**Hand-over after the visit to the school and band dealers**

They want a straight B-flat tenor slide trombone, without a valve, for advancing pupils and big-band players. Their present choice is a beginner's horn or an orchestral one that is too large and tiring. They ask for a bright, medium-bore sound and a classic look. It is a middle-priced instrument. Plan on 1,000 a year.

What it has to do:

- Play in B-flat at A = 440 to 442 Hz, with at least 25 mm of tuning travel. The hand slide must lower any note by six semitones and still be guided there.
- Take the player's own small-shank mouthpiece: 10.7 mm at the tip, tapering 1 in 20 on the diameter, entering 25 mm. We supply one too.
- Weigh no more than 1.75 kg with mouthpiece, and balance close to the left hand.
- Come apart without tools. Each section must fit a case space of 950 x 300 x 250 mm.
- Let the player set the angle between bell and slide, and hold it when the instrument is carried by the slide.
- Lock the slide shut, and free it in less than half a turn. The lock must not creep shut in play.
- Hold a blowing pressure of 0.1 bar. Breath water must drain in a short rest, with one finger and no more than 10 N.

Expect sweat, breath moisture and rough handling. Pupils rest the slide's end on the floor. A careless thumb puts 50 N on the water key, and a stuck tuning slide gets pulled with 100 N.

The maker is an ordinary brass-instrument shop: CNC lathes and mills, spinning, presses, sheet rolling, laser cutting, bending of parallel tube, grinding, valve work, engraving, torch brazing and soldering, buffing and lacquering. Its suppliers offer drawn tube and rod, castings, plating, springs, moulded rubber, felt, cork, plastics and standard screws.

**Design reasoning**

## How long the tube is, and how far it must stretch

A B-flat trombone needs about 2.7 m of tube. Six semitones multiply that by 1.414. With the tuning slide half out the path is 2.75 m, so the hand slide must add 1.14 m. Each millimetre of stroke adds two, so it needs 569 mm. I give it 600 mm.

A double slide with four legs would need half the stroke, but it adds two running tubes and two return bends. The simple two-legged slide is lighter and has fewer fits to hold.

## Splitting it for the case

Assembled, the instrument is about 1,173 mm long, so a one-piece horn cannot go into 950 mm. I split it at the left hand. The hand slide is 833 mm long without its mouthpiece. The bell section is about 640 x 246 x 210 mm.

The tuning slide goes in the bell section's rear bow. In the hand slide it would put more sliding tube on the player's right hand.

## A slide that runs on 100 mm

The bore is 13.4 mm, in the medium class. The inner tubes are 14 mm nickel silver. Full-length contact with the outer tubes would need nearly 700 mm of matched, straight tube and would drag along all of it. Instead each inner tube ends in a 100 mm stocking of 14.32 mm, running in a 14.5 mm outer bore. The clearance is 0.18 mm, about 0.16 mm after chrome. At full stroke 75 mm of stocking is still inside.

The stockings are soldered on, then ground and chromed. That lets us use plain drawn tube.

The outer tubes are brass with a 0.25 mm wall. A 0.5 mm wall would add about 140 g to the part that the right hand throws. The price is that they dent more easily. With pupils that stays open: if knocks on a prototype jam the slide, the wall must grow.

The legs stand 97 mm apart, which leaves 81 mm between the grip sleeves. The crook is bent from 15 x 0.5 mm tube at 48.5 mm radius, over three diameters, within reach of our bender. On closing, the outer tubes meet felt washers in the barrels while the inner tubes are still 7 mm short of the crook.

## Shut in the case, open in play

A ring on an M20 x 0.75 thread carries a 90 degree hook. The hook rides a 3 degree cam on the outer slide, presses the felt by 0.4 mm and stops at a post. The cam covers 115 degrees, so the hook is clear after about 115 degrees of turn. At 150 degrees the ring screws tight against a collar, which keeps it open. The cam rises at most 0.052 per unit of travel, below the 0.1 or more that I expect from friction.

## The joint that sets the bell's angle

The bell section weighs about 0.85 kg, centred some 80 mm off the slide's axis. Held out level, it twists the joint with 0.85 x 9.81 x 0.08 = 0.7 N m. A clamp screw would press on one spot and mark the tube. A 1 in 20 taper drawn home by a knurled nut holds at any angle. With friction of 0.15 and a mean radius of 7.6 mm, about 110 N of pull is enough, roughly 0.4 N m on the nut.

The mouthpiece seat uses the brief's own taper. Ahead of it a leadpipe, wrapped from brass sheet, opens from 10.6 to 12.7 mm over 195 mm.

## Bell and bow, the two growing tubes

A bell hammered from one sheet takes hours of hand work. I split it into a straight cone, 320 mm long and rolled from 0.4 mm brass, and a flare spun from a disc. The rim is rolled over a 2 mm wire and measures 210 mm, inside the 250 mm of the case.

The tuning bow grows from 16 to 20 mm. Our bender takes parallel tube only, so the bow is two pressed halves, brazed along the seam and dressed flush. This costs dressing time. The neckpipe stays parallel for the same reason, and a short cone in its ferrule leads to the wider bore.

The tuning legs are ground 0.05 mm under their reamed sleeves. Their tips are sprung 0.07 mm outward, so that they drag and, with stiff grease, hold the setting. Pulled 30 mm, they are still 29.5 mm inside.

## Braces and balance

Brace rods are 10 x 0.5 mm nickel silver tube in turned sockets. The 100 N pull on the tuning brace gives at most 100 x 99 / 4 = 2,480 N mm, or 73 MPa in the rod. A diamond flange spreads the front brace's foot over the thin bell.

The outer slide pulls the front down. Two brass discs clamped on the tuning brace weigh about 185 g and act 0.32 m behind the left hand, giving back 0.58 N m. Weight nearer the hand would have to be heavier.

## Letting the water out

A cork pad closes a nipple at the crook's low corner. The stainless spring gives 94 N mm. At 17 mm from the pivot that is 5.5 N on the pad, against 0.1 N from 0.1 bar on the 3.5 mm rim. The lever stops on its saddle at 12 degrees, with the pad at least 3.0 mm clear of the nipple's rim. A rubber bumper on the crook's guard takes the floor.

The lever is 5 mm rod, with its tail hammered to a spoon 2.5 mm thick. A careless 50 N on the spoon's tip gives 50 x 25.4 / 12.3 = 103 MPa of bending where the lever meets its stop, about 125 MPa with the twist, and 50 x 16 / 7.3 = 110 MPa at the spoon's root. Nickel silver softened by brazing yields at about 170 MPa. A 4 mm rod would see 200 MPa of bending alone, and bend.

## Making 1,000 a year

- Tubes and rods are drawn stock, cut square. Ferrules, barrels, sockets and tapers are CNC turned, with 0.1 mm of solder room on the diameter.
- Sockets and nipple are turned, then coped on a mill to match their tubes. Flange and guard are cut from sheet and rolled, so each has one thickness and one curve.
- Body tubes are brass and most fittings nickel silver, buffed and lacquered against sweat. The mouthpiece is turned brass, silver plated.
- We buy the M4 cheese-head screws and the pivot screw.

## Hot work first, lacquer and soft parts last

1. Put the nut on the receiver before the front brace's socket traps it. Then braze the seams, sockets, lock lug, peg and key.
2. Solder the tuning slide on a flat fixture, then solder the sleeves while they sit on its legs. Spring the legs afterwards.
3. Solder the bell section.
4. Solder the outer slide flat, with a solder fillet along the guard's edges. Drill the crook through its nipple.
5. Solder the stockings to the inner tubes, then grind and chrome them, leaving the rear ends bare for solder. Solder in the inner tubes, then the barrels that cover those joints, then the leadpipe and brace.
6. Buff, mask the running faces and lacquer. Fit felts, lock ring, key, bumper and counterweight.

## Check against the brief

| Target | Verdict |
|---|---|
| B-flat, in tune | Not met by estimate: the low B-flat is 26 cents flat at half pull, of which pushing the slide home wins back 19, and partials 10 to 12 are about 45 cents sharp. Before release, the tapers from leadpipe to bell must be recalculated, and played on a prototype, until the partials line up at A = 440 to 442 Hz, which may cost a new bell mandrel and bow dies |
| Six semitones, still guided | Met: 600 mm against 569, 75 mm engaged |
| Tuning travel 25 mm | Met: 30 mm |
| Small shank | Met: 1 in 20, 25 mm |
| 1.75 kg | Met by estimate: 1.5 to 1.6 kg; prototype to be weighed |
| Balance | To be tested |
| Case space, no tools | Met: 833 mm, and 640 x 246 x 210 mm |
| Bell angle holds | Met by calculation with about 0.4 N m on the nut; slip to be tested |
| Lock under half a turn, no creep | Turn met: 150 degrees to the open stop, against 180; creep not shown, the ring's hold on collar and cam to be tested |
| 0.1 bar | Pad met; joints to be leak tested |
| Key under 10 N | Met: 7.2 N at the worst end of the spoon, fully open; draining through the 2.5 mm hole in a short rest to be timed |
| 50 N on the key | Met by calculation: pressed at the tip, about 125 MPa in the lever with twist and 110 MPa in the spoon, against a yield of about 170 MPa; to be tested with 50 N hung on the tip |
| 100 N on the tuning slide | Rod met by calculation, 73 MPa against a yield of about 170 MPa even if softened; its soldered and brazed joints to be tested |
| Sweat, moisture, floor and rough handling | Not shown: lacquer, bumper and outer tubes to be tried in pupils' hands |
| Middle price, 1,000 a year | Not costed: part prices and shop hours per horn must be worked out before release |

The model does not yet have the recalculated tapers. Two more weak spots remain. The guard is curved one way only, so its edges stand 0.6 mm off the crook and rest on their solder fillet. It must also be pressed across its width, to the crook tube's 7.5 mm radius. The tuning slide's drag is also still to be measured.

design.py (build123d, millimetres) builds the pieces and their assembly, and ends with product, the parts list, where each made piece names the folder of its shop programs. Part 1 of 2:

FILE: design.py
"""Straight B-flat tenor trombone: bell section, tuning slide, hand slide and mouthpiece."""
from math import asin, atan2, degrees, radians, sin, sqrt, tan

from build123d import *


GAP = 0.1  # solder room on a diameter
EDGE = 0.3
LINE_W, LINE_DEEP = 0.5, 0.15  # turned ornamental lines
TAPER = 1 / 20  # mouthpiece shank and tenon, on the diameter
THREAD_D, PITCH = 20, 0.75  # M20 x 0.75 of bell nut and lock ring
THREAD_CORE, RELIEF_W = 19.2, 1.5

# Inner slide: x runs along it from the mouths of the barrels
AXIS_Z, SPAN = 23.3, 97
BORE, INNER_D, INNER_X, INNER_L = 13.4, 14, -65, 705
STOCKING_D, STOCKING_L, STOCKING_END_D, STOCKING_LEAD = 14.32, 100, 14.2, 2
BARREL_L, BEAD_D, BEAD_L, RING_D, RING_L = 45, 17.6, 4, 23, 6.5
CAVITY_D, CAVITY_L, FELT_T, FELT_SQUEEZE, FELT_PRESS = 17.2, 37.5, 3, 0.4, 0.4  # felt is tight in its barrel, and pressed by the locked slide
NECK_D, NECK_LINE, SPIGOT_D, MOUTH_X = 16, 21, 15.2, -68
TENON_X, TENON_D, TENON_L, TENON_THREAD_L = -107.5, 14.5, 26, 9.5
SHANK_D, SHANK_IN = 10.7, 25  # small-shank mouthpiece seat
SEAT_LIP_T, VENTURI_D, VENTURI_Z, LEAD_L, LEAD_WALL, LEAD_LAP = 1, 10.6, 28, 195, 0.3, 5
MP_L, MP_RIM_D, MP_RIM_L, MP_STEP, MP_BOWL_D, MP_BOWL_L = 81, 38.5, 7, 2, 26, 18
MP_BELLY, MP_WAIST, MP_SHANK_L, MP_BEAD_R, MP_LINE = (7, 31.5), (5.6, 36.5), 40.5, 3.2, 43  # radius and height where the curves meet
CUP_D, CUP_L, FUNNEL_R, FUNNEL_ANGLE, THROAT_D, BACKBORE_D, BACKBORE_L = 25.4, 30, 10, 35, 6.5, 9.7, 32
LOCK_D, LOCK_L, HOOK_L, HOOK_ANGLE, HOOK_BORE, LIP_T, LIP_BORE = 24, 7.5, 6, 90, 21.8, 2, 18.6
LOCK_OPEN, LOCK_COLLAR_D, LOCK_COLLAR_L = 150, 21.4, 2
LOCK_SEAT = BARREL_L - LOCK_L - PITCH * LOCK_OPEN / 360
LUG_D, LUG_T, LUG_FOOT_D, LUG_L, LUG_ANGLE = 21, 2.5, 17.4, 7, 135
POST_ANGLE, POST_CORNER_R, CAM_SLOPE = 20, 0.75, 3
POST_AT = LUG_ANGLE / 2 - POST_ANGLE

# Outer slide
OUTER_D, OUTER_WALL, OUTER_X, JOINT_X = 15, 0.25, FELT_T - FELT_PRESS - CAVITY_L, 647
GRIP_L, CROOK_FERRULE_D, CROOK_FERRULE_L, CROOK_LEG, TUBE_WALL = 97, 16.2, 11, 6, 0.5
CROOK_R, STROKE = SPAN / 2, 600
GUARD_T, GUARD_W, GUARD_END_W, GUARD_L = 0.8, 6, 3, 44
PEG_D, PEG_L, PEG_COLLAR_D, PEG_COLLAR_L, PEG_FOOT_D = 4, 8, 5, 1.5, 2.5
BARB_D, BARB_L = 4.5, 2.5
BUMPER_D, BUMPER_FOOT_D, BUMPER_L, BUMPER_HOLE_D = 10.4, 9.4, 14.5, 3.6

# Water key: x outward from the crook's centre line, y along it, z up
KEY_ANGLE, PIVOT_Z, PIVOT_D, PIVOT_PITCH = 41, -17, 2.5, 0.45
HINGE_D, HINGE_BORE, HUB_D, HUB_L, LEVER_UP = 4, 2.53, 6.4, 5.5, 4.5
NIPPLE_D, NIPPLE_RIM_D, NIPPLE_L, NIPPLE_CONE_L, DRAIN_D = 6, 3.5, 3.5, 0.8, 2.5
PAD_D, PAD_T, PAD_SQUEEZE, KEY_CUP_D, KEY_CUP_L, KEY_CUP_DEEP, KEY_CUP_FLOOR = 8.5, 3, 0.3, 10, 4.2, 2, 1
LEVER_D, LEVER_R, NOSE_L, ARM_L, TAIL_ANGLE, TAIL_L, SPOON_L = 5, 7.5, 8, 11, 48, 23, 16  # stays straight with 50 N on the spoon's tip
SADDLE_W, CHEEK_T, SADDLE_BACK, SADDLE_TOP, SLOT_FLOOR, EAR_R = 16, 2, 5, 10.2, 8.2, 2.8
WIRE_D, COIL_D, COIL_PITCH, PRELOAD = 1.2, 5.6, 1.3, 19  # about 3 N on the spoon lifts the pad
SPRING_ARM, SPRING_LEG, SPRING_HOOK, SPRING_R = 9, 11, 2.5, 2.4
HINGE_L = SADDLE_W - 2 * CHEEK_T - GAP
LEVER_Y = (HINGE_L - HUB_L) / 2
NIPPLE_LEAN = degrees(asin(LEVER_Y / CROOK_R))
NIPPLE_X = sqrt(CROOK_R**2 - LEVER_Y**2) - CROOK_R
PAD_X = NIPPLE_X + OUTER_D / 2 + NIPPLE_L - PAD_SQUEEZE
NOSE_X = PAD_X + PAD_T + KEY_CUP_FLOOR + (LEVER_D + GAP) / 2
FLOOR_EDGE, HOOK_AT = Vector(-SADDLE_BACK, SLOT_FLOOR), Vector(-SPRING_ARM, LEVER_UP + (LEVER_D + WIRE_D) / 2)
KEY_OPEN = degrees(atan2(SLOT_FLOOR, SADDLE_BACK) - asin((LEVER_UP + LEVER_D / 2) / FLOOR_EDGE.length))
LEG_ANGLE = degrees(atan2(FLOOR_EDGE.Y, FLOOR_EDGE.X) + asin((COIL_D + WIRE_D) / 2 / FLOOR_EDGE.length))
ARM_ANGLE = degrees(atan2(HOOK_AT.Y, HOOK_AT.X) - asin(COIL_D / 2 / HOOK_AT.length))
COIL_TURNS, SPRING_REACH = 3.5 + (LEG_ANGLE - ARM_ANGLE) / 360, sqrt(HOOK_AT.length**2 - COIL_D**2 / 4)

# Bell section: u runs along the bell from the knee of the neckpipe, w up to the bell's axis
KNEE_X, KNEE_ANGLE, KNEE_R, RISE = -193, 4.4, 800, 120
NECKPIPE_D, NECK_CONE_L = 15, 4  # one diameter throughout; the bore widens in the ferrule
RECEIVER_X, RECEIVER_L, RECEIVER_D, RECEIVER_SEAT_L, RECEIVER_LINE, COLLAR_D, COLLAR_L = -151.5, 68, 17, 12, 59, 18.8, 2
NUT_D, NUT_L, NUT_LIP_T = 23.5, 11.5, 1.5
BELL_SWING, BELL_OFF = 30, 310  # set either way from square to the slide; drawn back until the rim is behind the tenon
JOINT_U, SLEEVE_U, FERRULE_L, BOW_FERRULE_L, BOW_LEG, BOW_U = -100, -161, 19, 22, 9, -181
SMALL, LARGE = (16, 17.2, 18.4), (20, 21.3, 23)  # diameters of leg, sleeve and ferrule
BEAD_R, BEAD_HIGH = 1.5, 0.45
LEG_PLAY, LEAD_IN, TUNING_PULL = 0.05, 0.4, 30  # ground legs in reamed sleeves, in tune at half the pull
LEG_SPRUNG = 0.07  # each leg's tip is sprung outward, so that it drags in its sleeve
BELL_WALL, RIM_WIRE_D, RIM_CURL, RIM_ANGLE = 0.4, 2, 290, 70
STEM_L, STEM_TAPER = 320, 0.06  # a straight cone
THROAT_R, STEM_SLOPE = (LARGE[1] + STEM_L * STEM_TAPER) / 2, degrees(atan2(STEM_TAPER, 2))
RIM_STOCK = radians(RIM_CURL) * (RIM_WIRE_D + BELL_WALL) / 2
HORN = [(THROAT_R, 0), (25.2, 55), (33.5, 97), (44.7, 123.5), (61, 144), (81, 159.5), (103.3, 170)]
FLANGE_L, FLANGE_W, FLANGE_T, FLANGE_HOLLOW_R = 64, 27, 0.5, 250
WEIGHT_D, WEIGHT_T, WEIGHT_GAP, WEIGHT_EDGE, BADGE_D, BADGE_T = 40.5, 10, 0.4, 1, 15, 1
SCREW_D, SCREW_PITCH, SCREW_L, SCREW_HEAD_D, SCREW_HEAD_L = 4, 0.7, 16, 7, 2.6  # ISO 1207 M4
SCREW_SPAN, SCREW_HOLE_D, SCREW_SEAT_D = 25, 4.5, 7.5

# Braces
ROD_D, BELL_ROD_L, SLIDE_ROD_L = 10, 90, 76
SOCKET_HOLE_D, ROD_PLAY = 8, 0.4  # the rods end on shoulders in their sockets
SOCKET_D, SOCKET_FOOT_D, SOCKET_SEAT, SOCKET_FLARE_L, BELL_SOCKET_L, SLIDE_SOCKET_L = 11.4, 13, 0.6, 3, 20, 16
INNER_BRACE_X, HAND_BRACE_X, TUNING_BRACE_U, REAR_BRACE_U, FRONT_BRACE_U = -52, 15, -172, JOINT_U, 88

UP = (Align.CENTER, Align.CENTER, Align.MIN)


def shaft(d, z0, z1, mode=Mode.ADD):
    """A round step on the piece's axis."""
    with Locations((0, 0, z0)):
        Cylinder(d / 2, z1 - z0, align=UP, mode=mode)


def bore(d, z0, z1):
    shaft(d, z0, z1, Mode.SUBTRACT)


def taper(d0, d1, z0, z1, mode=Mode.ADD):
    with Locations((0, 0, z0)):
        Cone(d0 / 2, d1 / 2, z1 - z0, align=UP, mode=mode)


def cope(tube_d, lean):
    Cylinder((tube_d + GAP) / 2, 2 * tube_d, rotation=(0, 90 + lean, 0), mode=Mode.SUBTRACT)


def sector(d, length, start, angle):
    Cylinder(d / 2, length, angle, rotation=(0, 0, start), align=None)


def groove(d, z, width=LINE_W, deep=LINE_DEEP):
    add(tube(d + 1, d - 2 * deep, width).moved(Pos(0, 0, z)), mode=Mode.SUBTRACT)


def rims(part, d, *heights):
    """The circular edges of that diameter at those heights."""
    return [e for e in part.edges().filter_by(GeomType.CIRCLE) if abs(2 * e.radius - d) < 1e-4 and any(abs(e.arc_center.Z - z) < 1e-4 for z in heights)]


def tube(d, inside, length):
    with BuildPart() as p:
        shaft(d, 0, length)
        bore(inside, 0, length)
    return p.part


def cone_tube(d0, d1, wall, length):
    with BuildPart() as p:
        taper(d0, d1, 0, length)
        taper(d0 - 2 * wall, d1 - 2 * wall, 0, length, Mode.SUBTRACT)
    return p.part


# Bell section

HORN_LINE = Edge.make_spline([Vector(r, z) for r, z in HORN], [Vector(0, 1).rotate(Axis.Z, -a) for a in (STEM_SLOPE, RIM_ANGLE)])
RIM_AT = HORN_LINE @ 1 + (HORN_LINE % 1).rotate(Axis.Z, -90) * RIM_WIRE_D / 2
FLANGE_R = (LARGE[1] + (FRONT_BRACE_U - JOINT_U) * STEM_TAPER) / 2 + GAP
RECEIVER_W = -FRONT_BRACE_U * tan(radians(KNEE_ANGLE))


def make_bell_stem():
    """Rolled from a sheet pattern; the seam is brazed with brass wire and dressed flush."""
    return cone_tube(LARGE[1], 2 * THROAT_R, BELL_WALL, STEM_L)


def horn(wall):
    """The flare's profile, that far inside its outer face."""
    return Edge.make_spline([HORN_LINE @ (k / 40) + (HORN_LINE % (k / 40)).rotate(Axis.Z, 90) * wall for k in range(41)])


def make_bell_flare(rolled=True):
    """Spun from a disc and brazed to the stem; its edge is rolled over the rim wire."""
    with BuildPart() as p:
        with BuildSketch(Plane.XZ):
            with BuildLine():
                starts, ends = [], []
                for wall in (0, BELL_WALL):
                    flare = horn(wall)
                    add(flare)
                    starts.append(flare @ 0)
                    if rolled:
                        ends.append(JernArc(flare @ 1, HORN_LINE % 1, RIM_WIRE_D / 2 + wall, -RIM_CURL) @ 1)
                    else:
                        ends.append(PolarLine(flare @ 1, RIM_STOCK, direction=HORN_LINE % 1) @ 1)
                Line(starts)
                Line(ends)
            make_face()
        revolve(axis=Axis.Z)
    return p.part


def make_rim_wire():
    with BuildPart() as p:
        Torus(RIM_AT.X, RIM_WIRE_D / 2)
    return p.part


def rolled_plate(outline, inside_r, thickness):
    """Sheet that is rolled about the z axis and has that outline, seen along x."""
    drum = Face.revolve(Edge.make_line((0, -inside_r, -FLANGE_L), (0, -inside_r, FLANGE_L)), 180, Axis.Z)
    skin = (drum & Solid.extrude(outline, (2 * inside_r, 0, 0))).face()
    with BuildPart() as p:
        thicken(skin, thickness, normal_override=(1, 0, 0))
    return p.part


def flange_outline():
    """A diamond with hollow sides."""
    tips = [(FLANGE_W / 2, 0), (0, FLANGE_L / 2), (-FLANGE_W / 2, 0), (0, -FLANGE_L / 2)]
    with BuildSketch(Plane.YZ) as s:
        with BuildLine():
            for a, b in zip(tips, tips[1:] + tips[:1]):
                RadiusArc(a, b, FLANGE_HOLLOW_R)
        make_face()
        fillet(vertices(), 0.8)
    return s.sketch.face()


def make_flange():
    return rolled_plate(flange_outline(), FLANGE_R, FLANGE_T)


REAR_GAP = RISE - (LARGE[2] + SMALL[2]) / 2
FRONT_GAP = RISE - RECEIVER_W - FLANGE_R - FLANGE_T - RECEIVER_D / 2


def make_socket(tube_d, length, foot, lean=0):
    """A brace socket, coped to a tube that lies along x through the origin and leans by that angle. foot: from that tube to the rod's end."""
    top, seat = tube_d / 2 + length, tube_d / 2 + SOCKET_SEAT
    with BuildPart() as p:
        shaft(SOCKET_FOOT_D, 0, seat)
        taper(SOCKET_FOOT_D, SOCKET_D, seat, seat + SOCKET_FLARE_L)
        shaft(SOCKET_D, seat, top)
        bore(SOCKET_HOLE_D, 0, top)
        bore(ROD_D + GAP, tube_d / 2 + foot - ROD_PLAY / 2, top)
        chamfer(rims(p, SOCKET_D, top), EDGE)
        cope(tube_d, lean)
    return p.part


def make_large_socket():
    return make_socket(LARGE[2], BELL_SOCKET_L, (REAR_GAP - BELL_ROD_L) / 2)


def make_small_socket():
    return make_socket(SMALL[2], BELL_SOCKET_L, (REAR_GAP - BELL_ROD_L) / 2)


def make_flange_socket():
    return make_socket(2 * (FLANGE_R + FLANGE_T), BELL_SOCKET_L, (FRONT_GAP - BELL_ROD_L) / 2, STEM_SLOPE)


def make_receiver_socket():
    return make_socket(RECEIVER_D, BELL_SOCKET_L, (FRONT_GAP - BELL_ROD_L) / 2, KNEE_ANGLE)


def make_slide_socket():
    return make_socket(NECK_D, SLIDE_SOCKET_L, (SPAN - NECK_D - SLIDE_ROD_L) / 2)


def make_bell_rod():
    return tube(ROD_D, ROD_D - 2 * TUBE_WALL, BELL_ROD_L)


def make_slide_rod():
    return tube(ROD_D, ROD_D - 2 * TUBE_WALL, SLIDE_ROD_L)


def make_bell_ferrule():
    """Joins the large tuning sleeve to the bell's stem."""
    _, sleeve_d, d = LARGE
    with BuildPart() as p:
        shaft(d, 0, FERRULE_L)
        bore(sleeve_d + GAP, 0, FERRULE_L / 2)
        taper(sleeve_d + GAP, sleeve_d + GAP + STEM_TAPER * FERRULE_L / 2, FERRULE_L / 2, FERRULE_L, Mode.SUBTRACT)
        chamfer(rims(p, d, 0, FERRULE_L), EDGE)
    return p.part


def make_neck_ferrule():
    """Joins the small tuning sleeve to the neckpipe, with a cone from the one bore to the other."""
    leg_d, sleeve_d, d = SMALL
    with BuildPart() as p:
        shaft(d, 0, FERRULE_L)
        bore(sleeve_d + GAP, 0, FERRULE_L / 2)
        taper(leg_d, NECKPIPE_D - 2 * TUBE_WALL, FERRULE_L / 2, FERRULE_L / 2 + NECK_CONE_L, Mode.SUBTRACT)
        bore(NECKPIPE_D + GAP, FERRULE_L / 2 + NECK_CONE_L, FERRULE_L)
        chamfer(rims(p, d, 0, FERRULE_L), EDGE)
    return p.part


def make_sleeve(size):
    leg_d, d, _ = size
    with BuildPart() as p:
        shaft(d, 0, JOINT_U - SLEEVE_U)
        bore(leg_d, 0, JOINT_U - SLEEVE_U)
        chamfer(rims(p, leg_d, 0), LEAD_IN)
    return p.part


def make_large_sleeve():
    return make_sleeve(LARGE)


def make_small_sleeve():
    return make_sleeve(SMALL)


KNEE_CUT = KNEE_R * tan(radians(KNEE_ANGLE / 2))
NECKPIPE_FRONT, NECKPIPE_BACK = RECEIVER_X + RECEIVER_SEAT_L - KNEE_X - KNEE_CUT, -JOINT_U - NECK_CONE_L - KNEE_CUT


def make_neckpipe():
    with BuildPart() as p:
        with BuildLine():
            front = Line((0, 0), (NECKPIPE_FRONT, 0))
            knee = JernArc(front @ 1, front % 1, KNEE_R, KNEE_ANGLE)
            PolarLine(knee @ 1, NECKPIPE_BACK, KNEE_ANGLE)
        with BuildSketch(Plane.YZ):
            Circle(NECKPIPE_D / 2)
            Circle(NECKPIPE_D / 2 - TUBE_WALL, mode=Mode.SUBTRACT)
        sweep()
    return p.part


def make_bell_receiver():
    """Takes the neckpipe behind and the tenon's taper in front; its collar keeps the nut."""
    tip = TENON_X - RECEIVER_X
    with BuildPart() as p:
        shaft(RECEIVER_D, 0, RECEIVER_L)
        shaft(COLLAR_D, RECEIVER_L - COLLAR_L, RECEIVER_L)
        bore(NECKPIPE_D - 2 * TUBE_WALL, 0, RECEIVER_L)
        bore(NECKPIPE_D + GAP, 0, RECEIVER_SEAT_L)
        taper(TENON_D - 2 * TAPER, TENON_D + (RECEIVER_L - tip) * TAPER, tip - 2, RECEIVER_L, Mode.SUBTRACT)
        chamfer(rims(p, RECEIVER_D, 0) + rims(p, COLLAR_D, RECEIVER_L), EDGE)
        groove(RECEIVER_D, RECEIVER_LINE)
    return p.part


def make_bell_nut():  # knurled
    with BuildPart() as p:
        shaft(NUT_D, 0, NUT_L)
        bore(RECEIVER_D + 2 * EDGE, 0, NUT_L)
        bore(THREAD_D, NUT_LIP_T, NUT_L)
        bore(THREAD_D + 0.2, NUT_LIP_T, NUT_LIP_T + COLLAR_L)
        chamfer(rims(p, NUT_D, 0, NUT_L), 1)
    return p.part


# Tuning slide

def bow(wall=0):
    """The bow as a solid that grows from the small leg at the origin to the large one; with wall, its air way."""
    with BuildPart() as p:
        for k in range(9):
            with BuildSketch(Location((0, RISE / 2, 0), (0, 0, 180 * k / 8)) * Pos(0, -RISE / 2) * Location(Plane.YZ)):
                Circle((SMALL[0] + (LARGE[0] - SMALL[0]) * k / 8) / 2 - wall)
        loft()
        extrude(p.faces().filter_by(Plane.YZ), BOW_LEG, dir=(-1, 0, 0))
    return p.part


def make_bow_half(keep):  # two pressed halves instead of a bent tapered tube
    """The halves are wired together on two end plugs and brazed with brass wire; the seam is dressed flush."""
    with BuildPart() as p:
        add(bow())
        add(bow(TUBE_WALL), mode=Mode.SUBTRACT)
        split(bisect_by=Plane.XY, keep=keep)
    return p.part


def make_near_bow_half():
    return make_bow_half(Keep.BOTTOM)


def make_far_bow_half():
    return make_bow_half(Keep.TOP)


def make_bow_ferrule(size):
    """Joins the bow to a leg; its beaded end is the tuning slide's stop."""
    leg_d, _, d = size
    with BuildPart() as p:
        shaft(d, 0, BOW_FERRULE_L)
        with Locations((0, 0, BOW_FERRULE_L - BEAD_R - GAP)):
            Torus(d / 2 + BEAD_HIGH - BEAD_R, BEAD_R)
        bore(leg_d + GAP, 0, BOW_FERRULE_L)
        chamfer(rims(p, d, 0), EDGE)
    return p.part


def make_large_bow_ferrule():
    return make_bow_ferrule(LARGE)


def make_small_bow_ferrule():
    return make_bow_ferrule(SMALL)


LEG_U = BOW_U + BOW_LEG
LEG_L = JOINT_U - 1.5 - LEG_U


def make_large_leg():
    return tube(LARGE[0] - LEG_PLAY, LARGE[0] - 2 * TUBE_WALL, LEG_L)


def make_small_leg():
    return tube(SMALL[0] - LEG_PLAY, SMALL[0] - 2 * TUBE_WALL, LEG_L)


def weight_disc(front):
    with BuildPart() as p:
        shaft(WEIGHT_D, 0, WEIGHT_T)
        fillet(rims(p, WEIGHT_D, WEIGHT_T), WEIGHT_EDGE)
        chamfer(rims(p, WEIGHT_D, 0), 2 * EDGE)
        if front:
            bore(BADGE_D, WEIGHT_T - BADGE_T, WEIGHT_T)
    return p.part


def make_weight(front):
    """Half of the counterweight; a gap stays between the halves, so that the screws clamp the brace."""
    with BuildPart() as p:
        add(weight_disc(front))
        with Locations((0, 0, -WEIGHT_GAP / 2)):
            Cylinder(ROD_D / 2, WEIGHT_D, rotation=(90, 0, 0), mode=Mode.SUBTRACT)
        with Locations((0, 0, WEIGHT_T)), GridLocations(SCREW_SPAN, 0, 2, 1):
            if front:
                CounterBoreHole(SCREW_HOLE_D / 2, SCREW_SEAT_D / 2, SCREW_HEAD_L)
            else:
                Hole(SCREW_D / 2)
    return p.part


def make_front_weight():
    return make_weight(True)


def make_back_weight():
    return make_weight(False)


def make_badge():
    with BuildPart() as p:
        shaft(BADGE_D - 3 * GAP, 0, BADGE_T)
    return p.part


def make_screw(d, length, head_d, head_l):
    """Slotted cheese head, ISO 1207."""
    with BuildPart() as p:
        shaft(d, -length, 0)
        shaft(head_d, 0, head_l)
        fillet(rims(p, head_d, head_l), d / 10)
        with Locations((0, 0, head_l)):
            Box(0.3 * d, head_d, head_l, mode=Mode.SUBTRACT)
    return p.part

# Inner slide

def make_tenon():
    """Its taper enters the bell receiver, and its thread takes the bell nut."""
    shoulder, end, neck = -BARREL_L - TENON_X, -CAVITY_L - TENON_X, TENON_L + TENON_THREAD_L
    with BuildPart() as p:
        taper(TENON_D, TENON_D + TENON_L * TAPER, 0, TENON_L)
        shaft(THREAD_D, TENON_L, neck)
        shaft(NECK_D, neck, shoulder)
        shaft(SPIGOT_D, shoulder, end)
        bore(BORE, 0, end)
        bore(INNER_D + GAP, INNER_X - TENON_X, end)
        chamfer(rims(p, THREAD_D, TENON_L, neck), 2 * EDGE)
        groove(NECK_D, shoulder - NECK_LINE)
    return p.part

def make_mouthpiece_receiver():
    shoulder, end = -BARREL_L - MOUTH_X, -CAVITY_L - MOUTH_X
    with BuildPart() as p:
        shaft(NECK_D, SEAT_LIP_T, shoulder)
        shaft(SPIGOT_D, shoulder, end)
        bore(BORE, SEAT_LIP_T, end)
        bore(INNER_D + GAP, INNER_X - MOUTH_X, end)
        chamfer(rims(p, NECK_D, SEAT_LIP_T), EDGE)
    return p.part


def make_barrel(lock):
    """Houses the stop washer and the mouth of the outer slide; it ends in the lock ring's collar and thread, or in a knurled ring."""
    with BuildPart() as p:
        shaft(BEAD_D, 0, BEAD_L)
        shaft(THREAD_D, BEAD_L, BARREL_L)
        bore(SPIGOT_D + GAP, 0, BARREL_L)
        fillet(rims(p, BEAD_D, 0) + rims(p, THREAD_D, BEAD_L), 0.8)
        if lock:
            groove(THREAD_D, LOCK_SEAT, RELIEF_W, 2 * EDGE)
            shaft(LOCK_COLLAR_D, LOCK_SEAT - LOCK_COLLAR_L, LOCK_SEAT)
            chamfer(rims(p, LOCK_COLLAR_D, LOCK_SEAT - LOCK_COLLAR_L), EDGE)
            chamfer(rims(p, THREAD_D, BARREL_L), 2 * EDGE)
        else:
            shaft(RING_D, BARREL_L - RING_L, BARREL_L)
            chamfer(rims(p, RING_D, BARREL_L - RING_L, BARREL_L), 2 * EDGE)
            groove(THREAD_D, BARREL_L - RING_L - 2.5)
        bore(CAVITY_D, BARREL_L - CAVITY_L, BARREL_L)
    return p.part


def make_cork_barrel():
    return make_barrel(False)


def make_lock_barrel():
    return make_barrel(True)


def make_inner_tube():
    return tube(INNER_D, BORE, INNER_L)


def make_stocking():  # soldered on and then ground, instead of drawn with the tube
    with BuildPart() as p:
        taper(STOCKING_END_D, STOCKING_D, 0, STOCKING_LEAD)
        shaft(STOCKING_D, STOCKING_LEAD, STOCKING_L - STOCKING_LEAD)
        taper(STOCKING_D, STOCKING_END_D, STOCKING_L - STOCKING_LEAD, STOCKING_L)
        bore(INNER_D + GAP, 0, STOCKING_L)
    return p.part


def make_mouthpiece_seat():
    """The small-shank taper, 1 in 20, runs on into the venturi; the lip stops against the receiver."""
    end = VENTURI_Z + LEAD_LAP
    with BuildPart() as p:
        shaft(NECK_D, 0, SEAT_LIP_T)
        shaft(BORE - GAP, SEAT_LIP_T, end)
        bore(VENTURI_D, 0, end)
        taper(SHANK_D + SHANK_IN * TAPER, VENTURI_D, 0, SHANK_IN + (SHANK_D - VENTURI_D) / TAPER, Mode.SUBTRACT)
        bore(VENTURI_D + 2 * LEAD_WALL + GAP, VENTURI_Z, end)
        chamfer(rims(p, NECK_D, 0), EDGE)
    return p.part


def make_leadpipe():
    """One taper from the venturi to the slide's bore, wrapped from sheet on a mandrel and brazed."""
    return cone_tube(VENTURI_D + 2 * LEAD_WALL, BORE - GAP, LEAD_WALL, LEAD_L)


def make_stop_washer():
    return tube(CAVITY_D + FELT_SQUEEZE, STOCKING_D, FELT_T)


def make_mouthpiece():
    rim, bowl, cup, throat, step = MP_RIM_D / 2, MP_BOWL_D / 2, CUP_D / 2, THROAT_D / 2, MP_RIM_L + MP_STEP
    shank = ((SHANK_D + MP_SHANK_L * TAPER) / 2, MP_L - MP_SHANK_L)
    with BuildPart() as p:
        with BuildSketch(Plane.XZ) as s:
            with BuildLine():
                Polyline((cup, 0), (rim, 0), (rim, MP_RIM_L), (rim - MP_STEP, MP_RIM_L), (rim - MP_STEP, step), (bowl, step), (bowl, MP_BOWL_L))
                belly = TangentArc((bowl, MP_BOWL_L), MP_BELLY, tangent=(0, 1))
                TangentArc(MP_BELLY, MP_WAIST, tangent=belly % 1)
                RadiusArc(MP_WAIST, shank, -MP_BEAD_R)
                Polyline(shank, (SHANK_D / 2, MP_L), (BACKBORE_D / 2, MP_L), (throat, MP_L - BACKBORE_L), (throat, CUP_L))
                funnel = JernArc((throat, CUP_L), (0, -1), FUNNEL_R, FUNNEL_ANGLE)
                TangentArc(funnel @ 1, (cup, 0), tangent=funnel % 1)
            make_face()
            for corner, radius in (((cup, 0), 2), ((rim, 0), 3), ((rim, MP_RIM_L), 1), ((rim - MP_STEP, step), 1), ((bowl, step), 2.5)):
                fillet(s.vertices().sort_by_distance(corner)[0], radius)
        revolve(axis=Axis.Z)
        groove(SHANK_D + (MP_L - MP_LINE) * TAPER, MP_LINE)
    return p.part


def make_lock_ring():  # knurled
    """Locked, its hook lies on the lug's cam and against the post; open, it is screwed tight against the barrel's collar."""
    end = LOCK_L + HOOK_L
    with BuildPart() as p:
        shaft(LOCK_D, 0, end)
        bore(LIP_BORE, 0, end)
        bore(THREAD_D, 0, LOCK_L)
        bore(HOOK_BORE, LOCK_L, end - LIP_T)
        chamfer(rims(p, LOCK_D, 0, end), 2 * EDGE)
        with Locations((0, 0, LOCK_L)):
            Cylinder(LOCK_D, HOOK_L, 360 - HOOK_ANGLE, rotation=(0, 0, HOOK_ANGLE / 2), align=None, mode=Mode.SUBTRACT)
    return p.part


# Outer slide

def cam_height(y):
    """The lug's face rises toward the post."""
    return LUG_T + (y - LUG_D / 2 * sin(radians(POST_AT))) * tan(radians(CAM_SLOPE))


def make_lock_lug():
    """The hook rides up the cam, draws the slide against the felt, and stops at the post."""
    with BuildPart() as p:
        sector(LUG_D, LUG_L, -LUG_ANGLE / 2, LUG_ANGLE - POST_ANGLE)
        split(bisect_by=Plane(Pos(0, 0, cam_height(0)) * Rot(CAM_SLOPE, 0, 0)), keep=Keep.BOTTOM)
        sector(LUG_FOOT_D, LUG_L, -LUG_ANGLE / 2, LUG_ANGLE)
        sector(LUG_D, LUG_L, POST_AT, POST_ANGLE)
        bore(NECK_D + GAP, 0, LUG_L)
        fillet(p.edges().filter_by(Axis.Z).sort_by_distance(Vector(LUG_FOOT_D / 2, 0, LUG_L).rotate(Axis.Z, POST_AT))[0], POST_CORNER_R)
    return p.part


def make_outer_tube():
    return tube(OUTER_D, OUTER_D - 2 * OUTER_WALL, JOINT_X - OUTER_X)


def make_grip_sleeve():
    with BuildPart() as p:
        shaft(NECK_D, 0, GRIP_L)
        bore(OUTER_D + GAP, 0, GRIP_L)
        groove(NECK_D, GRIP_L - 2.5)
    return p.part


def make_crook_ferrule():
    with BuildPart() as p:
        shaft(CROOK_FERRULE_D, 0, CROOK_FERRULE_L)
        bore(OUTER_D + GAP, 0, CROOK_FERRULE_L)
        for z in (1.2, CROOK_FERRULE_L - 1.2 - LINE_W):
            groove(CROOK_FERRULE_D, z)
    return p.part


KEY_ON_CROOK = Rot(0, 0, 90 - KEY_ANGLE) * Pos(CROOK_R, 0, 0)
NIPPLE = KEY_ON_CROOK * Pos(NIPPLE_X, LEVER_Y, 0) * Rot(0, 90, 90)
DRAIN = NIPPLE * Pos(0, 0, OUTER_D / 2)


def make_crook():
    with BuildPart() as p:
        with BuildLine():
            leg = Line((-CROOK_LEG, -CROOK_R), (0, -CROOK_R))
            bend = JernArc(leg @ 1, leg % 1, CROOK_R, 180)
            Line(bend @ 1, (-CROOK_LEG, CROOK_R))
        with BuildSketch(Plane(leg @ 0, z_dir=leg % 0)):
            Circle(OUTER_D / 2)
            Circle(OUTER_D / 2 - TUBE_WALL, mode=Mode.SUBTRACT)
        sweep()
        with Locations(DRAIN):
            Hole(DRAIN_D / 2, 2)
    return p.part


GUARD_R = CROOK_R + OUTER_D / 2


def guard_outline():
    half = (GUARD_L - GUARD_END_W) / 2
    with BuildSketch(Plane.YZ) as s:
        with BuildLine():
            for side in (1, -1):
                ThreePointArc((-half, side * GUARD_END_W / 2), (0, side * GUARD_W / 2), (half, side * GUARD_END_W / 2))
                ThreePointArc((side * half, -GUARD_END_W / 2), (side * GUARD_L / 2, 0), (side * half, GUARD_END_W / 2))
        make_face()
        Circle((PEG_FOOT_D + GAP) / 2, mode=Mode.SUBTRACT)
    return s.sketch.face()


def make_guard():
    return rolled_plate(guard_outline(), GUARD_R, GUARD_T)


def make_peg():
    tip = PEG_COLLAR_L + PEG_L
    with BuildPart() as p:
        shaft(PEG_FOOT_D, GAP - GUARD_T, 0)
        shaft(PEG_COLLAR_D, 0, PEG_COLLAR_L)
        shaft(PEG_D, PEG_COLLAR_L, tip - BARB_L)
        taper(BARB_D, BUMPER_HOLE_D - EDGE, tip - BARB_L, tip)
    return p.part


def make_bumper():
    ball = BUMPER_L - BUMPER_D / 2
    with BuildPart() as p:
        with BuildSketch(Plane.XZ):
            with BuildLine():
                Polyline((0, BUMPER_L), (0, 0), (BUMPER_FOOT_D / 2, 0), (BUMPER_FOOT_D / 2, ball / 2))
                TangentArc((BUMPER_D / 2, ball), (BUMPER_FOOT_D / 2, ball / 2), tangent=(0, -1))
                CenterArc((0, ball), BUMPER_D / 2, 0, 90)
            make_face()
        revolve(axis=Axis.Z)
        bore(BUMPER_HOLE_D, 0, PEG_L + 0.5)
    return p.part


# Water key

def make_nipple():
    """Coped to the crook, which is drilled through it after soldering."""
    top = OUTER_D / 2 + NIPPLE_L
    with BuildPart() as p:
        shaft(NIPPLE_D, 0, top - NIPPLE_CONE_L)
        taper(NIPPLE_D, NIPPLE_RIM_D, top - NIPPLE_CONE_L, top)
        bore(DRAIN_D, 0, top)
        cope(OUTER_D, NIPPLE_LEAN)
    return p.part


def make_saddle():
    """Two cheeks carry the pivot screw, along z; the back edge of the floor between them stops the lever."""
    with BuildPart() as p:
        with BuildSketch():
            Circle(EAR_R)
            flank = Vector(0, -EAR_R).rotate(Axis.Z, -degrees(atan2(SLOT_FLOOR, SADDLE_BACK) + asin(EAR_R / FLOOR_EDGE.length)))
            Polygon(flank, (EAR_R, 0), (EAR_R, SADDLE_TOP), (-SADDLE_BACK, SADDLE_TOP), (-SADDLE_BACK, SLOT_FLOOR), align=None)
            with Locations((-SADDLE_W**2 / 16 / CROOK_R, -PIVOT_Z)):
                Circle(OUTER_D / 2 + 1.5 * GAP, mode=Mode.SUBTRACT)
        extrude(amount=SADDLE_W / 2, both=True)
        with Locations((0, SLOT_FLOOR)):
            Box(3 * SADDLE_BACK, 2 * SLOT_FLOOR, SADDLE_W - 2 * CHEEK_T, align=(Align.CENTER, Align.MAX, Align.CENTER), mode=Mode.SUBTRACT)
        bore(PIVOT_D, -SADDLE_W / 2, 0)
        bore(PIVOT_D + GAP, 0, SADDLE_W / 2)
    return p.part


def make_hinge_tube(grooved=True):
    """Fills the saddle from cheek to cheek and carries the spring; the lever is brazed into the groove across its hub."""
    with BuildPart() as p:
        shaft(HUB_D, 0, HUB_L)
        shaft(HINGE_D, HUB_L, HINGE_L)
        bore(HINGE_BORE, 0, HINGE_L)
        if grooved:
            with Locations((0, LEVER_UP, HUB_L / 2)):
                cope(LEVER_D, 0)
    return p.part


def make_lever():
    """Bent from rod, with the tail hammered to a spoon."""
    thin, wide, blend = 0.5 * LEVER_D, 1.6 * LEVER_D, 1.2 * LEVER_D
    with BuildPart() as p:
        with BuildLine():
            nose = FilletPolyline((NOSE_X, 0, LEVER_R + NOSE_L), (NOSE_X, 0, 0), (-ARM_L, 0, 0), radius=LEVER_R)
            bend = JernArc((-ARM_L, 0), (-1, 0), LEVER_R, -TAIL_ANGLE)
            tail = PolarLine(bend @ 1, TAIL_L - SPOON_L - blend, direction=bend % 1)
        with BuildSketch(Plane(nose @ 0, z_dir=nose % 0)):
            Circle(LEVER_D / 2)
        sweep()
        neck = Plane(tail @ 1, x_dir=(0, 0, 1), z_dir=tail % 1)
        with BuildSketch(neck):
            Circle(LEVER_D / 2)
        with BuildSketch(neck.offset(blend)) as spoon:
            SlotOverall(wide, thin, rotation=90)
        loft()
        extrude(spoon.sketch, SPOON_L)
    return p.part


def make_key_cup(grooved=True):
    with BuildPart() as p:
        shaft(KEY_CUP_D, 0, KEY_CUP_L)
        bore(PAD_D + GAP, 0, KEY_CUP_DEEP)
        chamfer(rims(p, KEY_CUP_D, KEY_CUP_L), 1)
        if grooved:
            with Locations((0, 0, KEY_CUP_DEEP + KEY_CUP_FLOOR + (LEVER_D + GAP) / 2)):
                Cylinder((LEVER_D + GAP) / 2, KEY_CUP_D, rotation=(0, 90, 0), mode=Mode.SUBTRACT)
    return p.part


def make_pad():
    with BuildPart() as p:
        shaft(PAD_D, 0, PAD_T)
    return p.part


def spring_wire():
    """Centre line of the torsion spring, from the leg under the saddle's floor to the hook over the lever."""
    with BuildLine() as path:
        coil, quarters = Helix(COIL_PITCH, COIL_TURNS * COIL_PITCH, COIL_D / 2, mode=Mode.PRIVATE).edge(), round(4 * COIL_TURNS)
        add([coil.trim(k / quarters, (k + 1) / quarters) for k in range(quarters)])
        Line(coil @ 0 - Vector(0, SPRING_LEG), coil @ 0)
        arm = coil @ 1 + Vector(0, SPRING_REACH).rotate(Axis.Z, 360 * COIL_TURNS)
        FilletPolyline(coil @ 1, arm, arm + Vector(0, 0, SPRING_HOOK + SPRING_R), radius=SPRING_R)
    return path.wire()


def make_key_spring():
    wire = spring_wire()
    with BuildPart() as p:
        with BuildSketch(Plane(wire @ 0, z_dir=wire % 0)):
            Circle(WIRE_D / 2)
        sweep(path=wire, is_frenet=True)
    return p.part


# Places

BELL_FRAME = Pos(KNEE_X, 0, AXIS_Z) * Rot(0, -KNEE_ANGLE, 0)
CROOK = Pos(JOINT_X + CROOK_LEG, -SPAN / 2, AXIS_Z)
PIVOT = CROOK * KEY_ON_CROOK * Pos(0, 0, PIVOT_Z)
PAD = CROOK * KEY_ON_CROOK * Pos(PAD_X, LEVER_Y, 0) * Rot(0, 90, 0)
SPRING = PIVOT * Pos(0, (WIRE_D - HINGE_L) / 2 + GAP, 0) * Rot(-90, 0, 90 - LEG_ANGLE)
WEIGHT = BELL_FRAME * Pos(TUNING_BRACE_U, 0, RISE / 2) * Rot(90, 0, 0)
LEGS = (0, -SPAN)
NUT_X = RECEIVER_X + RECEIVER_L - COLLAR_L - NUT_LIP_T
MP_X = MOUTH_X + SHANK_IN - MP_L
FLARE_U = JOINT_U + STEM_L
REAR_ROD_W, FRONT_ROD_W = (SMALL[2] + REAR_GAP - BELL_ROD_L) / 2, RECEIVER_W + (RECEIVER_D + FRONT_GAP - BELL_ROD_L) / 2
SPLAY = degrees(asin(LEG_SPRUNG / LEG_L))


def on_slide(x, y=0):
    return Pos(x, y, AXIS_Z) * Rot(0, 90, 0)


def on_bell(u, w=0):
    return BELL_FRAME * Pos(u, 0, w) * Rot(0, 90, 0)


def upright(u, w, down=False):
    return BELL_FRAME * Pos(u, 0, w) * Rot(180 * down, 0, 0)


def across(x, y):
    return Pos(x, y, AXIS_Z) * Rot(90 if y > -SPAN / 2 else -90, 0, 0)


def soldered(*chain):
    return [[a, b, "solder"] for a, b in zip(chain, chain[1:])]


def put(names, way=None, travel=40):
    return {"put": names.split(", "), **({"from": list(way), "travel": travel} if way else {})}


def pair(group, base, part, way, travel=40):
    return {"group": group, "steps": [put(base), put(part, way, travel)]}


if __name__ == "__main__":
    weight_screw = make_screw(SCREW_D, SCREW_L, SCREW_HEAD_D, SCREW_HEAD_L)
    weight_face = WEIGHT_GAP / 2 + WEIGHT_T
    assembly = Compound(children=[
        on_bell(JOINT_U, RISE) * make_bell_stem(),  # Bell stem-1
        on_bell(FLARE_U, RISE) * make_bell_flare(),  # Bell flare-1
        on_bell(FLARE_U + RIM_AT.Y, RISE) * make_rim_wire(),  # Rim wire-1
        upright(FRONT_BRACE_U, RISE) * Rot(0, 90 + STEM_SLOPE, 0) * make_flange(),  # Flange-1
        on_bell(JOINT_U - FERRULE_L / 2, RISE) * make_bell_ferrule(),  # Bell ferrule-1
        on_bell(JOINT_U - FERRULE_L / 2) * make_neck_ferrule(),  # Neck ferrule-1
        on_bell(SLEEVE_U, RISE) * make_large_sleeve(),  # Large sleeve-1
        on_bell(SLEEVE_U) * make_small_sleeve(),  # Small sleeve-1
        Pos(RECEIVER_X + RECEIVER_SEAT_L, 0, AXIS_Z) * Rot(90, 0, 180) * make_neckpipe(),  # Neckpipe-1
        on_slide(RECEIVER_X) * make_bell_receiver(),  # Bell receiver-1
        on_slide(NUT_X) * make_bell_nut(),  # Bell nut-1
        *[upright(u, RISE, True) * make_large_socket() for u in (REAR_BRACE_U, TUNING_BRACE_U)],  # Large socket
        *[upright(u, 0) * make_small_socket() for u in (REAR_BRACE_U, TUNING_BRACE_U)],  # Small socket
        upright(FRONT_BRACE_U, RISE, True) * Rot(0, 0, 180) * make_flange_socket(),  # Flange socket-1
        upright(FRONT_BRACE_U, RECEIVER_W) * make_receiver_socket(),  # Receiver socket-1
        *[upright(u, w) * make_bell_rod() for u, w in ((REAR_BRACE_U, REAR_ROD_W), (TUNING_BRACE_U, REAR_ROD_W), (FRONT_BRACE_U, FRONT_ROD_W))],  # Bell rod
        upright(BOW_U, 0) * Rot(90, 180, 0) * make_near_bow_half(),  # Near bow half-1
        upright(BOW_U, 0) * Rot(90, 180, 0) * make_far_bow_half(),  # Far bow half-1
        on_bell(SLEEVE_U - BOW_FERRULE_L, RISE) * make_large_bow_ferrule(),  # Large bow ferrule-1
        on_bell(SLEEVE_U - BOW_FERRULE_L) * make_small_bow_ferrule(),  # Small bow ferrule-1

        on_bell(LEG_U, RISE) * Rot(0, -SPLAY, 0) * make_large_leg(),  # Large leg-1
        on_bell(LEG_U) * Rot(0, SPLAY, 0) * make_small_leg(),  # Small leg-1
        WEIGHT * Pos(0, 0, WEIGHT_GAP / 2) * make_front_weight(),  # Front weight-1
        WEIGHT * Rot(0, 180, 0) * Pos(0, 0, WEIGHT_GAP / 2) * make_back_weight(),  # Back weight-1
        WEIGHT * Pos(0, 0, weight_face - BADGE_T) * make_badge(),  # Badge-1

        *[WEIGHT * Pos(x, 0, weight_face - SCREW_HEAD_L) * weight_screw for x in (-SCREW_SPAN / 2, SCREW_SPAN / 2)],  # Weight screw
        on_slide(TENON_X) * make_tenon(),  # Tenon-1
        on_slide(MOUTH_X, -SPAN) * make_mouthpiece_receiver(),  # Mouthpiece receiver-1
        on_slide(-BARREL_L) * make_cork_barrel(),  # Cork barrel-1
        on_slide(-BARREL_L, -SPAN) * make_lock_barrel(),  # Lock barrel-1
        *[on_slide(INNER_X, y) * make_inner_tube() for y in LEGS],  # Inner tube
        *[on_slide(INNER_X + INNER_L - STOCKING_L, y) * make_stocking() for y in LEGS],  # Stocking
        *[on_slide(-CAVITY_L, y) * make_stop_washer() for y in LEGS],  # Stop washer
        on_slide(MOUTH_X, -SPAN) * make_mouthpiece_seat(),  # Mouthpiece seat-1
        on_slide(MOUTH_X + VENTURI_Z, -SPAN) * make_leadpipe(),  # Leadpipe-1
        on_slide(MP_X, -SPAN) * make_mouthpiece(),  # Mouthpiece-1
        on_slide(-LOCK_L, -SPAN) * make_lock_ring(),  # Lock ring-1
        *[across(x, y) * make_slide_socket() for x in (INNER_BRACE_X, HAND_BRACE_X) for y in LEGS],  # Slide socket
        *[across(x, (SLIDE_ROD_L - SPAN) / 2) * make_slide_rod() for x in (INNER_BRACE_X, HAND_BRACE_X)],  # Slide rod
        *[on_slide(OUTER_X, y) * make_outer_tube() for y in LEGS],  # Outer tube
        *[on_slide(OUTER_X, y) * make_grip_sleeve() for y in LEGS],  # Grip sleeve
        on_slide(HOOK_L - LIP_T - LUG_T, -SPAN) * Rot(0, 0, HOOK_ANGLE / 2 - POST_AT) * make_lock_lug(),  # Lock lug-1
        *[on_slide(JOINT_X - CROOK_FERRULE_L / 2, y) * make_crook_ferrule() for y in LEGS],  # Crook ferrule
        CROOK * make_crook(),  # Crook-1
        CROOK * make_guard(),  # Guard-1
        CROOK * Pos(GUARD_R + GUARD_T, 0, 0) * Rot(0, 90, 0) * make_peg(),  # Peg-1
        CROOK * Pos(GUARD_R + GUARD_T + PEG_COLLAR_L, 0, 0) * Rot(0, 90, 0) * make_bumper(),  # Bumper-1
        CROOK * NIPPLE * make_nipple(),  # Nipple-1
        PIVOT * Rot(90, 0, 0) * make_saddle(),  # Saddle-1
        PIVOT * Pos(0, HINGE_L / 2, 0) * Rot(90, 0, 0) * make_hinge_tube(),  # Hinge tube-1
        PIVOT * Pos(0, LEVER_Y, LEVER_UP) * make_lever(),  # Lever-1
        PAD * Pos(0, 0, PAD_T - KEY_CUP_DEEP) * make_key_cup(),  # Key cup-1
        PAD * make_pad(),  # Pad-1
        SPRING * make_key_spring(),  # Key spring-1
        PIVOT * Rot(90, 0, 0) * Pos(0, 0, SADDLE_W / 2) * make_screw(PIVOT_D, SADDLE_W, 4.5, 1.8),  # Pivot screw-1
    ])

    def made(names, material, finish, **more):
        return {name: {"folder": name.lower().replace(" ", "_"), "material": material, "finish": finish, **more} for name in names.split(", ")}

    def thread(male, z0, z1):
        return [{"male": male, "d": THREAD_D, "pitch": PITCH, "from": [0, 0, z0], "to": [0, 0, z1]}]

    def at(place, *point):
        return list((place * Pos(*point)).position)

    ahead, behind, rising, below, near, far = (1, 0, 0), (-1, 0, 0), BELL_FRAME.z_axis.direction, (0, 0, -1), (0, -1, 0), (0, 1, 0)
    forward, pivot_axis, outward = BELL_FRAME.x_axis.direction, PIVOT.y_axis.direction, PIVOT.x_axis.direction
    tuning = ("Small bow ferrule-1, Small socket-2, Bell rod-2, Large socket-2, Large bow ferrule-1, Near bow half-1, Far bow half-1, Small leg-1, Large leg-1, "
              "Front weight-1, Back weight-1, Weight screw-1, Weight screw-2, Badge-1")
    bell = ("Bell stem-1, Bell flare-1, Rim wire-1, Flange-1, Bell ferrule-1, Neck ferrule-1, Large sleeve-1, Small sleeve-1, Neckpipe-1, Bell receiver-1, Large socket-1, "
            "Small socket-1, Flange socket-1, Receiver socket-1, Bell rod-1, Bell rod-3")
    nut_off = 360 * (NUT_X + NUT_L - TENON_X - TENON_L) / PITCH
    outer = ("Outer tube-1, Outer tube-2, Grip sleeve-1, Grip sleeve-2, Slide socket-3, Slide socket-4, Slide rod-2, Lock lug-1, Crook ferrule-1, Crook ferrule-2, "
             "Crook-1, Guard-1, Peg-1, Bumper-1, Nipple-1, Saddle-1, Pivot screw-1, Key spring-1")
    product = {
        "name": "Tenor trombone",
        "yearly": 1000,
        "stands": False,
        "pieces": {
            **made("Bell flare", "brass C260", "brass", set=True),
            **made("Bell stem, Rim wire, Leadpipe, Neckpipe, Near bow half, Far bow half, Large leg, Small leg, Outer tube, Crook", "brass C260", "brass"),
            **made("Lock lug, Nipple", "brass C360", "brass"),
            **made("Bell nut", "brass C360", "brass", threads=thread(False, NUT_LIP_T + COLLAR_L, NUT_L)),
            **made("Flange, Bell ferrule, Neck ferrule, Large sleeve, Small sleeve, Bell receiver, Large socket, Small socket, Flange socket, Receiver socket, "
                   "Slide socket, Bell rod, Slide rod, Large bow ferrule, Small bow ferrule, Mouthpiece receiver, Cork barrel, Grip sleeve, Crook ferrule, "
                   "Mouthpiece seat, Guard, Peg, Saddle, Hinge tube, Lever, Key cup", "nickel silver", "nickel"),
            **made("Tenon", "nickel silver", "nickel", threads=thread(True, TENON_L, TENON_L + TENON_THREAD_L)),
            **made("Lock barrel", "nickel silver", "nickel", threads=thread(True, LOCK_SEAT + RELIEF_W, BARREL_L)),
            **made("Lock ring", "nickel silver", "nickel", threads=thread(False, 0, LOCK_L)),
            **made("Inner tube, Stocking", "nickel silver", "chrome"),
            **made("Front weight, Back weight", "brass C360", "nickel"),
            **made("Mouthpiece", "brass C360", "silver"),
            **made("Badge", "acrylic", "black plastic"),
            **made("Bumper", "rubber EPDM", "black rubber"),
            **made("Stop washer", "felt", "black felt"),
            **made("Pad", "cork", "cork"),
            **made("Key spring", "stainless spring steel 301", "stainless steel", flexible=True),
            "Weight screw": {"bought": "slotted cheese head screw ISO 1207 M4x16, nickel-plated brass", "material": "brass", "finish": "nickel",
                             "threads": [{"male": True, "d": SCREW_D, "pitch": SCREW_PITCH, "from": [0, 0, 0], "to": [0, 0, -SCREW_L]}]},
            "Pivot screw": {"bought": "water key pivot screw M2.5x16, A2-80, plain shank, with thread lock", "material": "stainless steel 304", "finish": "stainless steel",
                            "threads": [{"male": True, "d": PIVOT_D, "pitch": PIVOT_PITCH, "from": [0, 0, CHEEK_T - SADDLE_W], "to": [0, 0, -SADDLE_W]}]},
        },
        "bodies": {"frame": ["Tenon-1"], "bell section": bell.split(", "), "nut": ["Bell nut-1"], "tuning slide": tuning.split(", "), "outer slide": outer.split(", "), "lock": ["Lock ring-1"],
                   "key": ["Hinge tube-1", "Lever-1", "Key cup-1", "Pad-1"], "mouthpiece": ["Mouthpiece-1"]},
        "joins": [
            # Brazed by torch first: the seams of bell and bow with brass wire; each socket to what it stands on, the lug, the peg and the key with silver.
            # All the other joints are soft-soldered laps
            *soldered("Bell receiver-1", "Neckpipe-1", "Neck ferrule-1", "Small socket-1", "Bell rod-1", "Large socket-1", "Bell ferrule-1", "Bell stem-1",
                      "Flange-1", "Flange socket-1", "Bell rod-3", "Receiver socket-1", "Bell receiver-1"),
            *soldered("Small sleeve-1", "Neck ferrule-1"), *soldered("Large sleeve-1", "Bell ferrule-1"),
            *soldered("Small leg-1", "Small bow ferrule-1", "Small socket-2", "Bell rod-2", "Large socket-2", "Large bow ferrule-1", "Large leg-1"),
            *soldered("Bell stem-1", "Bell flare-1"), *soldered("Near bow half-1", "Far bow half-1"),
            *soldered("Small bow ferrule-1", "Near bow half-1", "Large bow ferrule-1", "Far bow half-1", "Small bow ferrule-1"),
            *soldered("Stocking-1", "Inner tube-1", "Tenon-1", "Slide socket-1", "Slide rod-1", "Slide socket-2", "Mouthpiece receiver-1", "Inner tube-2", "Stocking-2"),
            *soldered("Leadpipe-1", "Mouthpiece seat-1", "Inner tube-2"),
            *soldered("Cork barrel-1", "Tenon-1"), *soldered("Lock barrel-1", "Mouthpiece receiver-1"),
            *soldered("Crook-1", "Crook ferrule-1", "Outer tube-1", "Grip sleeve-1", "Slide socket-3", "Slide rod-2", "Slide socket-4",
                      "Grip sleeve-2", "Outer tube-2", "Crook ferrule-2", "Crook-1", "Guard-1", "Peg-1"),
            *soldered("Lock lug-1", "Grip sleeve-2"), *soldered("Nipple-1", "Crook-1", "Saddle-1"), *soldered("Key cup-1", "Lever-1", "Hinge tube-1"),
            ["Bell flare-1", "Rim wire-1", "crimp"], ["Badge-1", "Front weight-1", "glue"], ["Pad-1", "Key cup-1", "glue"], ["Bumper-1", "Peg-1", "press"],
            ["Stop washer-1", "Cork barrel-1", "press"], ["Stop washer-2", "Lock barrel-1", "press"],
        ],
        "joints": [
            # The cam's friction keeps the ring locked, and the collar that it is screwed against keeps it open
            {"name": "lock", "type": "screw", "on": "frame", "moves": "lock", "at": at(on_slide(0, -SPAN)), "axis": behind, "pitch": PITCH, "range": [0, LOCK_OPEN],
             "holds_by": ["Lock ring-1", "Lock barrel-1"]},
            {"name": "slide", "type": "slide", "on": "frame", "moves": "outer slide", "at": at(on_slide(0)), "axis": ahead, "range": [0, STROKE],
             "after": {"lock": LOCK_OPEN}, "comes_out": True, "holds_by": "hand"},
            # Off its thread, the nut stays behind the receiver's collar and leaves with the bell section
            {"name": "bell nut", "type": "screw", "on": "frame", "moves": "nut", "at": at(on_slide(NUT_X)), "axis": behind, "pitch": PITCH, "range": [0, nut_off],
             "comes_out": True},
            {"name": "bell joint", "type": "turn-slide", "on": "frame", "moves": "bell section", "at": at(on_slide(TENON_X)), "axis": behind,
             "range": {"slide": [0, BELL_OFF], "turn": [-BELL_SWING, BELL_SWING]}, "after": {"bell nut": nut_off}, "comes_out": True, "holds_by": ["Bell receiver-1", "Tenon-1"]},
            # The sprung legs and stiff slide grease hold the setting
            {"name": "tuning", "type": "slide", "on": "bell section", "moves": "tuning slide", "at": at(on_bell(SLEEVE_U)), "axis": -forward, "range": [0, TUNING_PULL],
             "comes_out": True, "holds_by": ["Large leg-1", "Large sleeve-1"]},
            {"name": "water key", "type": "hinge", "on": "outer slide", "moves": "key", "at": at(PIVOT), "axis": pivot_axis, "range": [0, KEY_OPEN]},
            # It sticks in its self-holding taper, and stays in while the rest moves
            {"name": "mouthpiece", "type": "slide", "on": "frame", "moves": "mouthpiece", "at": at(on_slide(MOUTH_X, -SPAN)), "axis": behind, "range": [0, SHANK_IN + 5], "loose": True},
        ],
        "stops": [
            {"joint": "lock", "at": 0, "between": ["Lock ring-1", "Lock lug-1"]},
            {"joint": "lock", "at": LOCK_OPEN, "between": ["Lock ring-1", "Lock barrel-1"]},
            {"joint": "slide", "at": 0, "between": ["Grip sleeve-1", "Stop washer-1"]},
            {"joint": "tuning", "at": 0, "between": ["Large bow ferrule-1", "Large sleeve-1"]},
            {"joint": "water key", "at": 0, "between": ["Pad-1", "Nipple-1"]},
            {"joint": "water key", "at": KEY_OPEN, "between": ["Lever-1", "Saddle-1"]},
        ],
        "springs": [{"copy": "Key spring-1", "from": ["outer slide", at(SPRING, spring_wire() @ 0)], "to": ["key", at(SPRING, spring_wire() @ 1)]}],
        "order": [
            *[pair(name, base, part, way) for name, base, part, way in (
                ("small bow post", "Small bow ferrule-1", "Small socket-2", rising), ("large bow post", "Large bow ferrule-1", "Large socket-2", -rising),
                ("neck post", "Neck ferrule-1", "Small socket-1", rising), ("bell post", "Bell ferrule-1", "Large socket-1", -rising),
                ("flange post", "Flange-1", "Flange socket-1", -rising), ("bow", "Far bow half-1", "Near bow half-1", near),
                ("far grip", "Grip sleeve-1", "Slide socket-3", near), ("guard", "Guard-1", "Peg-1", ahead), ("leadpipe", "Mouthpiece seat-1", "Leadpipe-1", ahead))],
            *[pair(f"inner tube {n}", f"Inner tube-{n}", f"Stocking-{n}", ahead, STOCKING_L + 10) for n in (1, 2)],
            # Tuning slide, hand slide and inner slide are soldered on flat fixtures that set their spans
            {"group": "tuning slide", "steps": [
                put("@small bow post"), put("Bell rod-2", rising), put("@large bow post", rising), put("@bow", -forward), put("Small leg-1, Large leg-1", forward)]},
            {"group": "rear brace", "steps": [put("@neck post"), put("Bell rod-1", rising), put("@bell post", rising)]},
            {"group": "bell", "steps": [put("Bell stem-1"), put("Bell flare-1", forward), put("Rim wire-1", -forward, 500)]},
            {"group": "front brace", "steps": [
                put("Bell receiver-1"), put("Bell nut-1", behind, 80), put("Receiver socket-1", rising), put("Neckpipe-1", behind), put("Bell rod-3", rising), put("@flange post", rising)]},

            # The sleeves are soldered while they sit on the tuning slide's legs, which are sprung afterwards
            {"group": "bell section", "steps": [
                put("@tuning slide"), put("Small sleeve-1, Large sleeve-1", forward, 70), put("@rear brace", forward), put("@front brace", forward), put("@bell", forward),
                put("Back weight-1", far), put("Front weight-1", near), put("Weight screw-1, Weight screw-2", near), put("Badge-1", near)]},
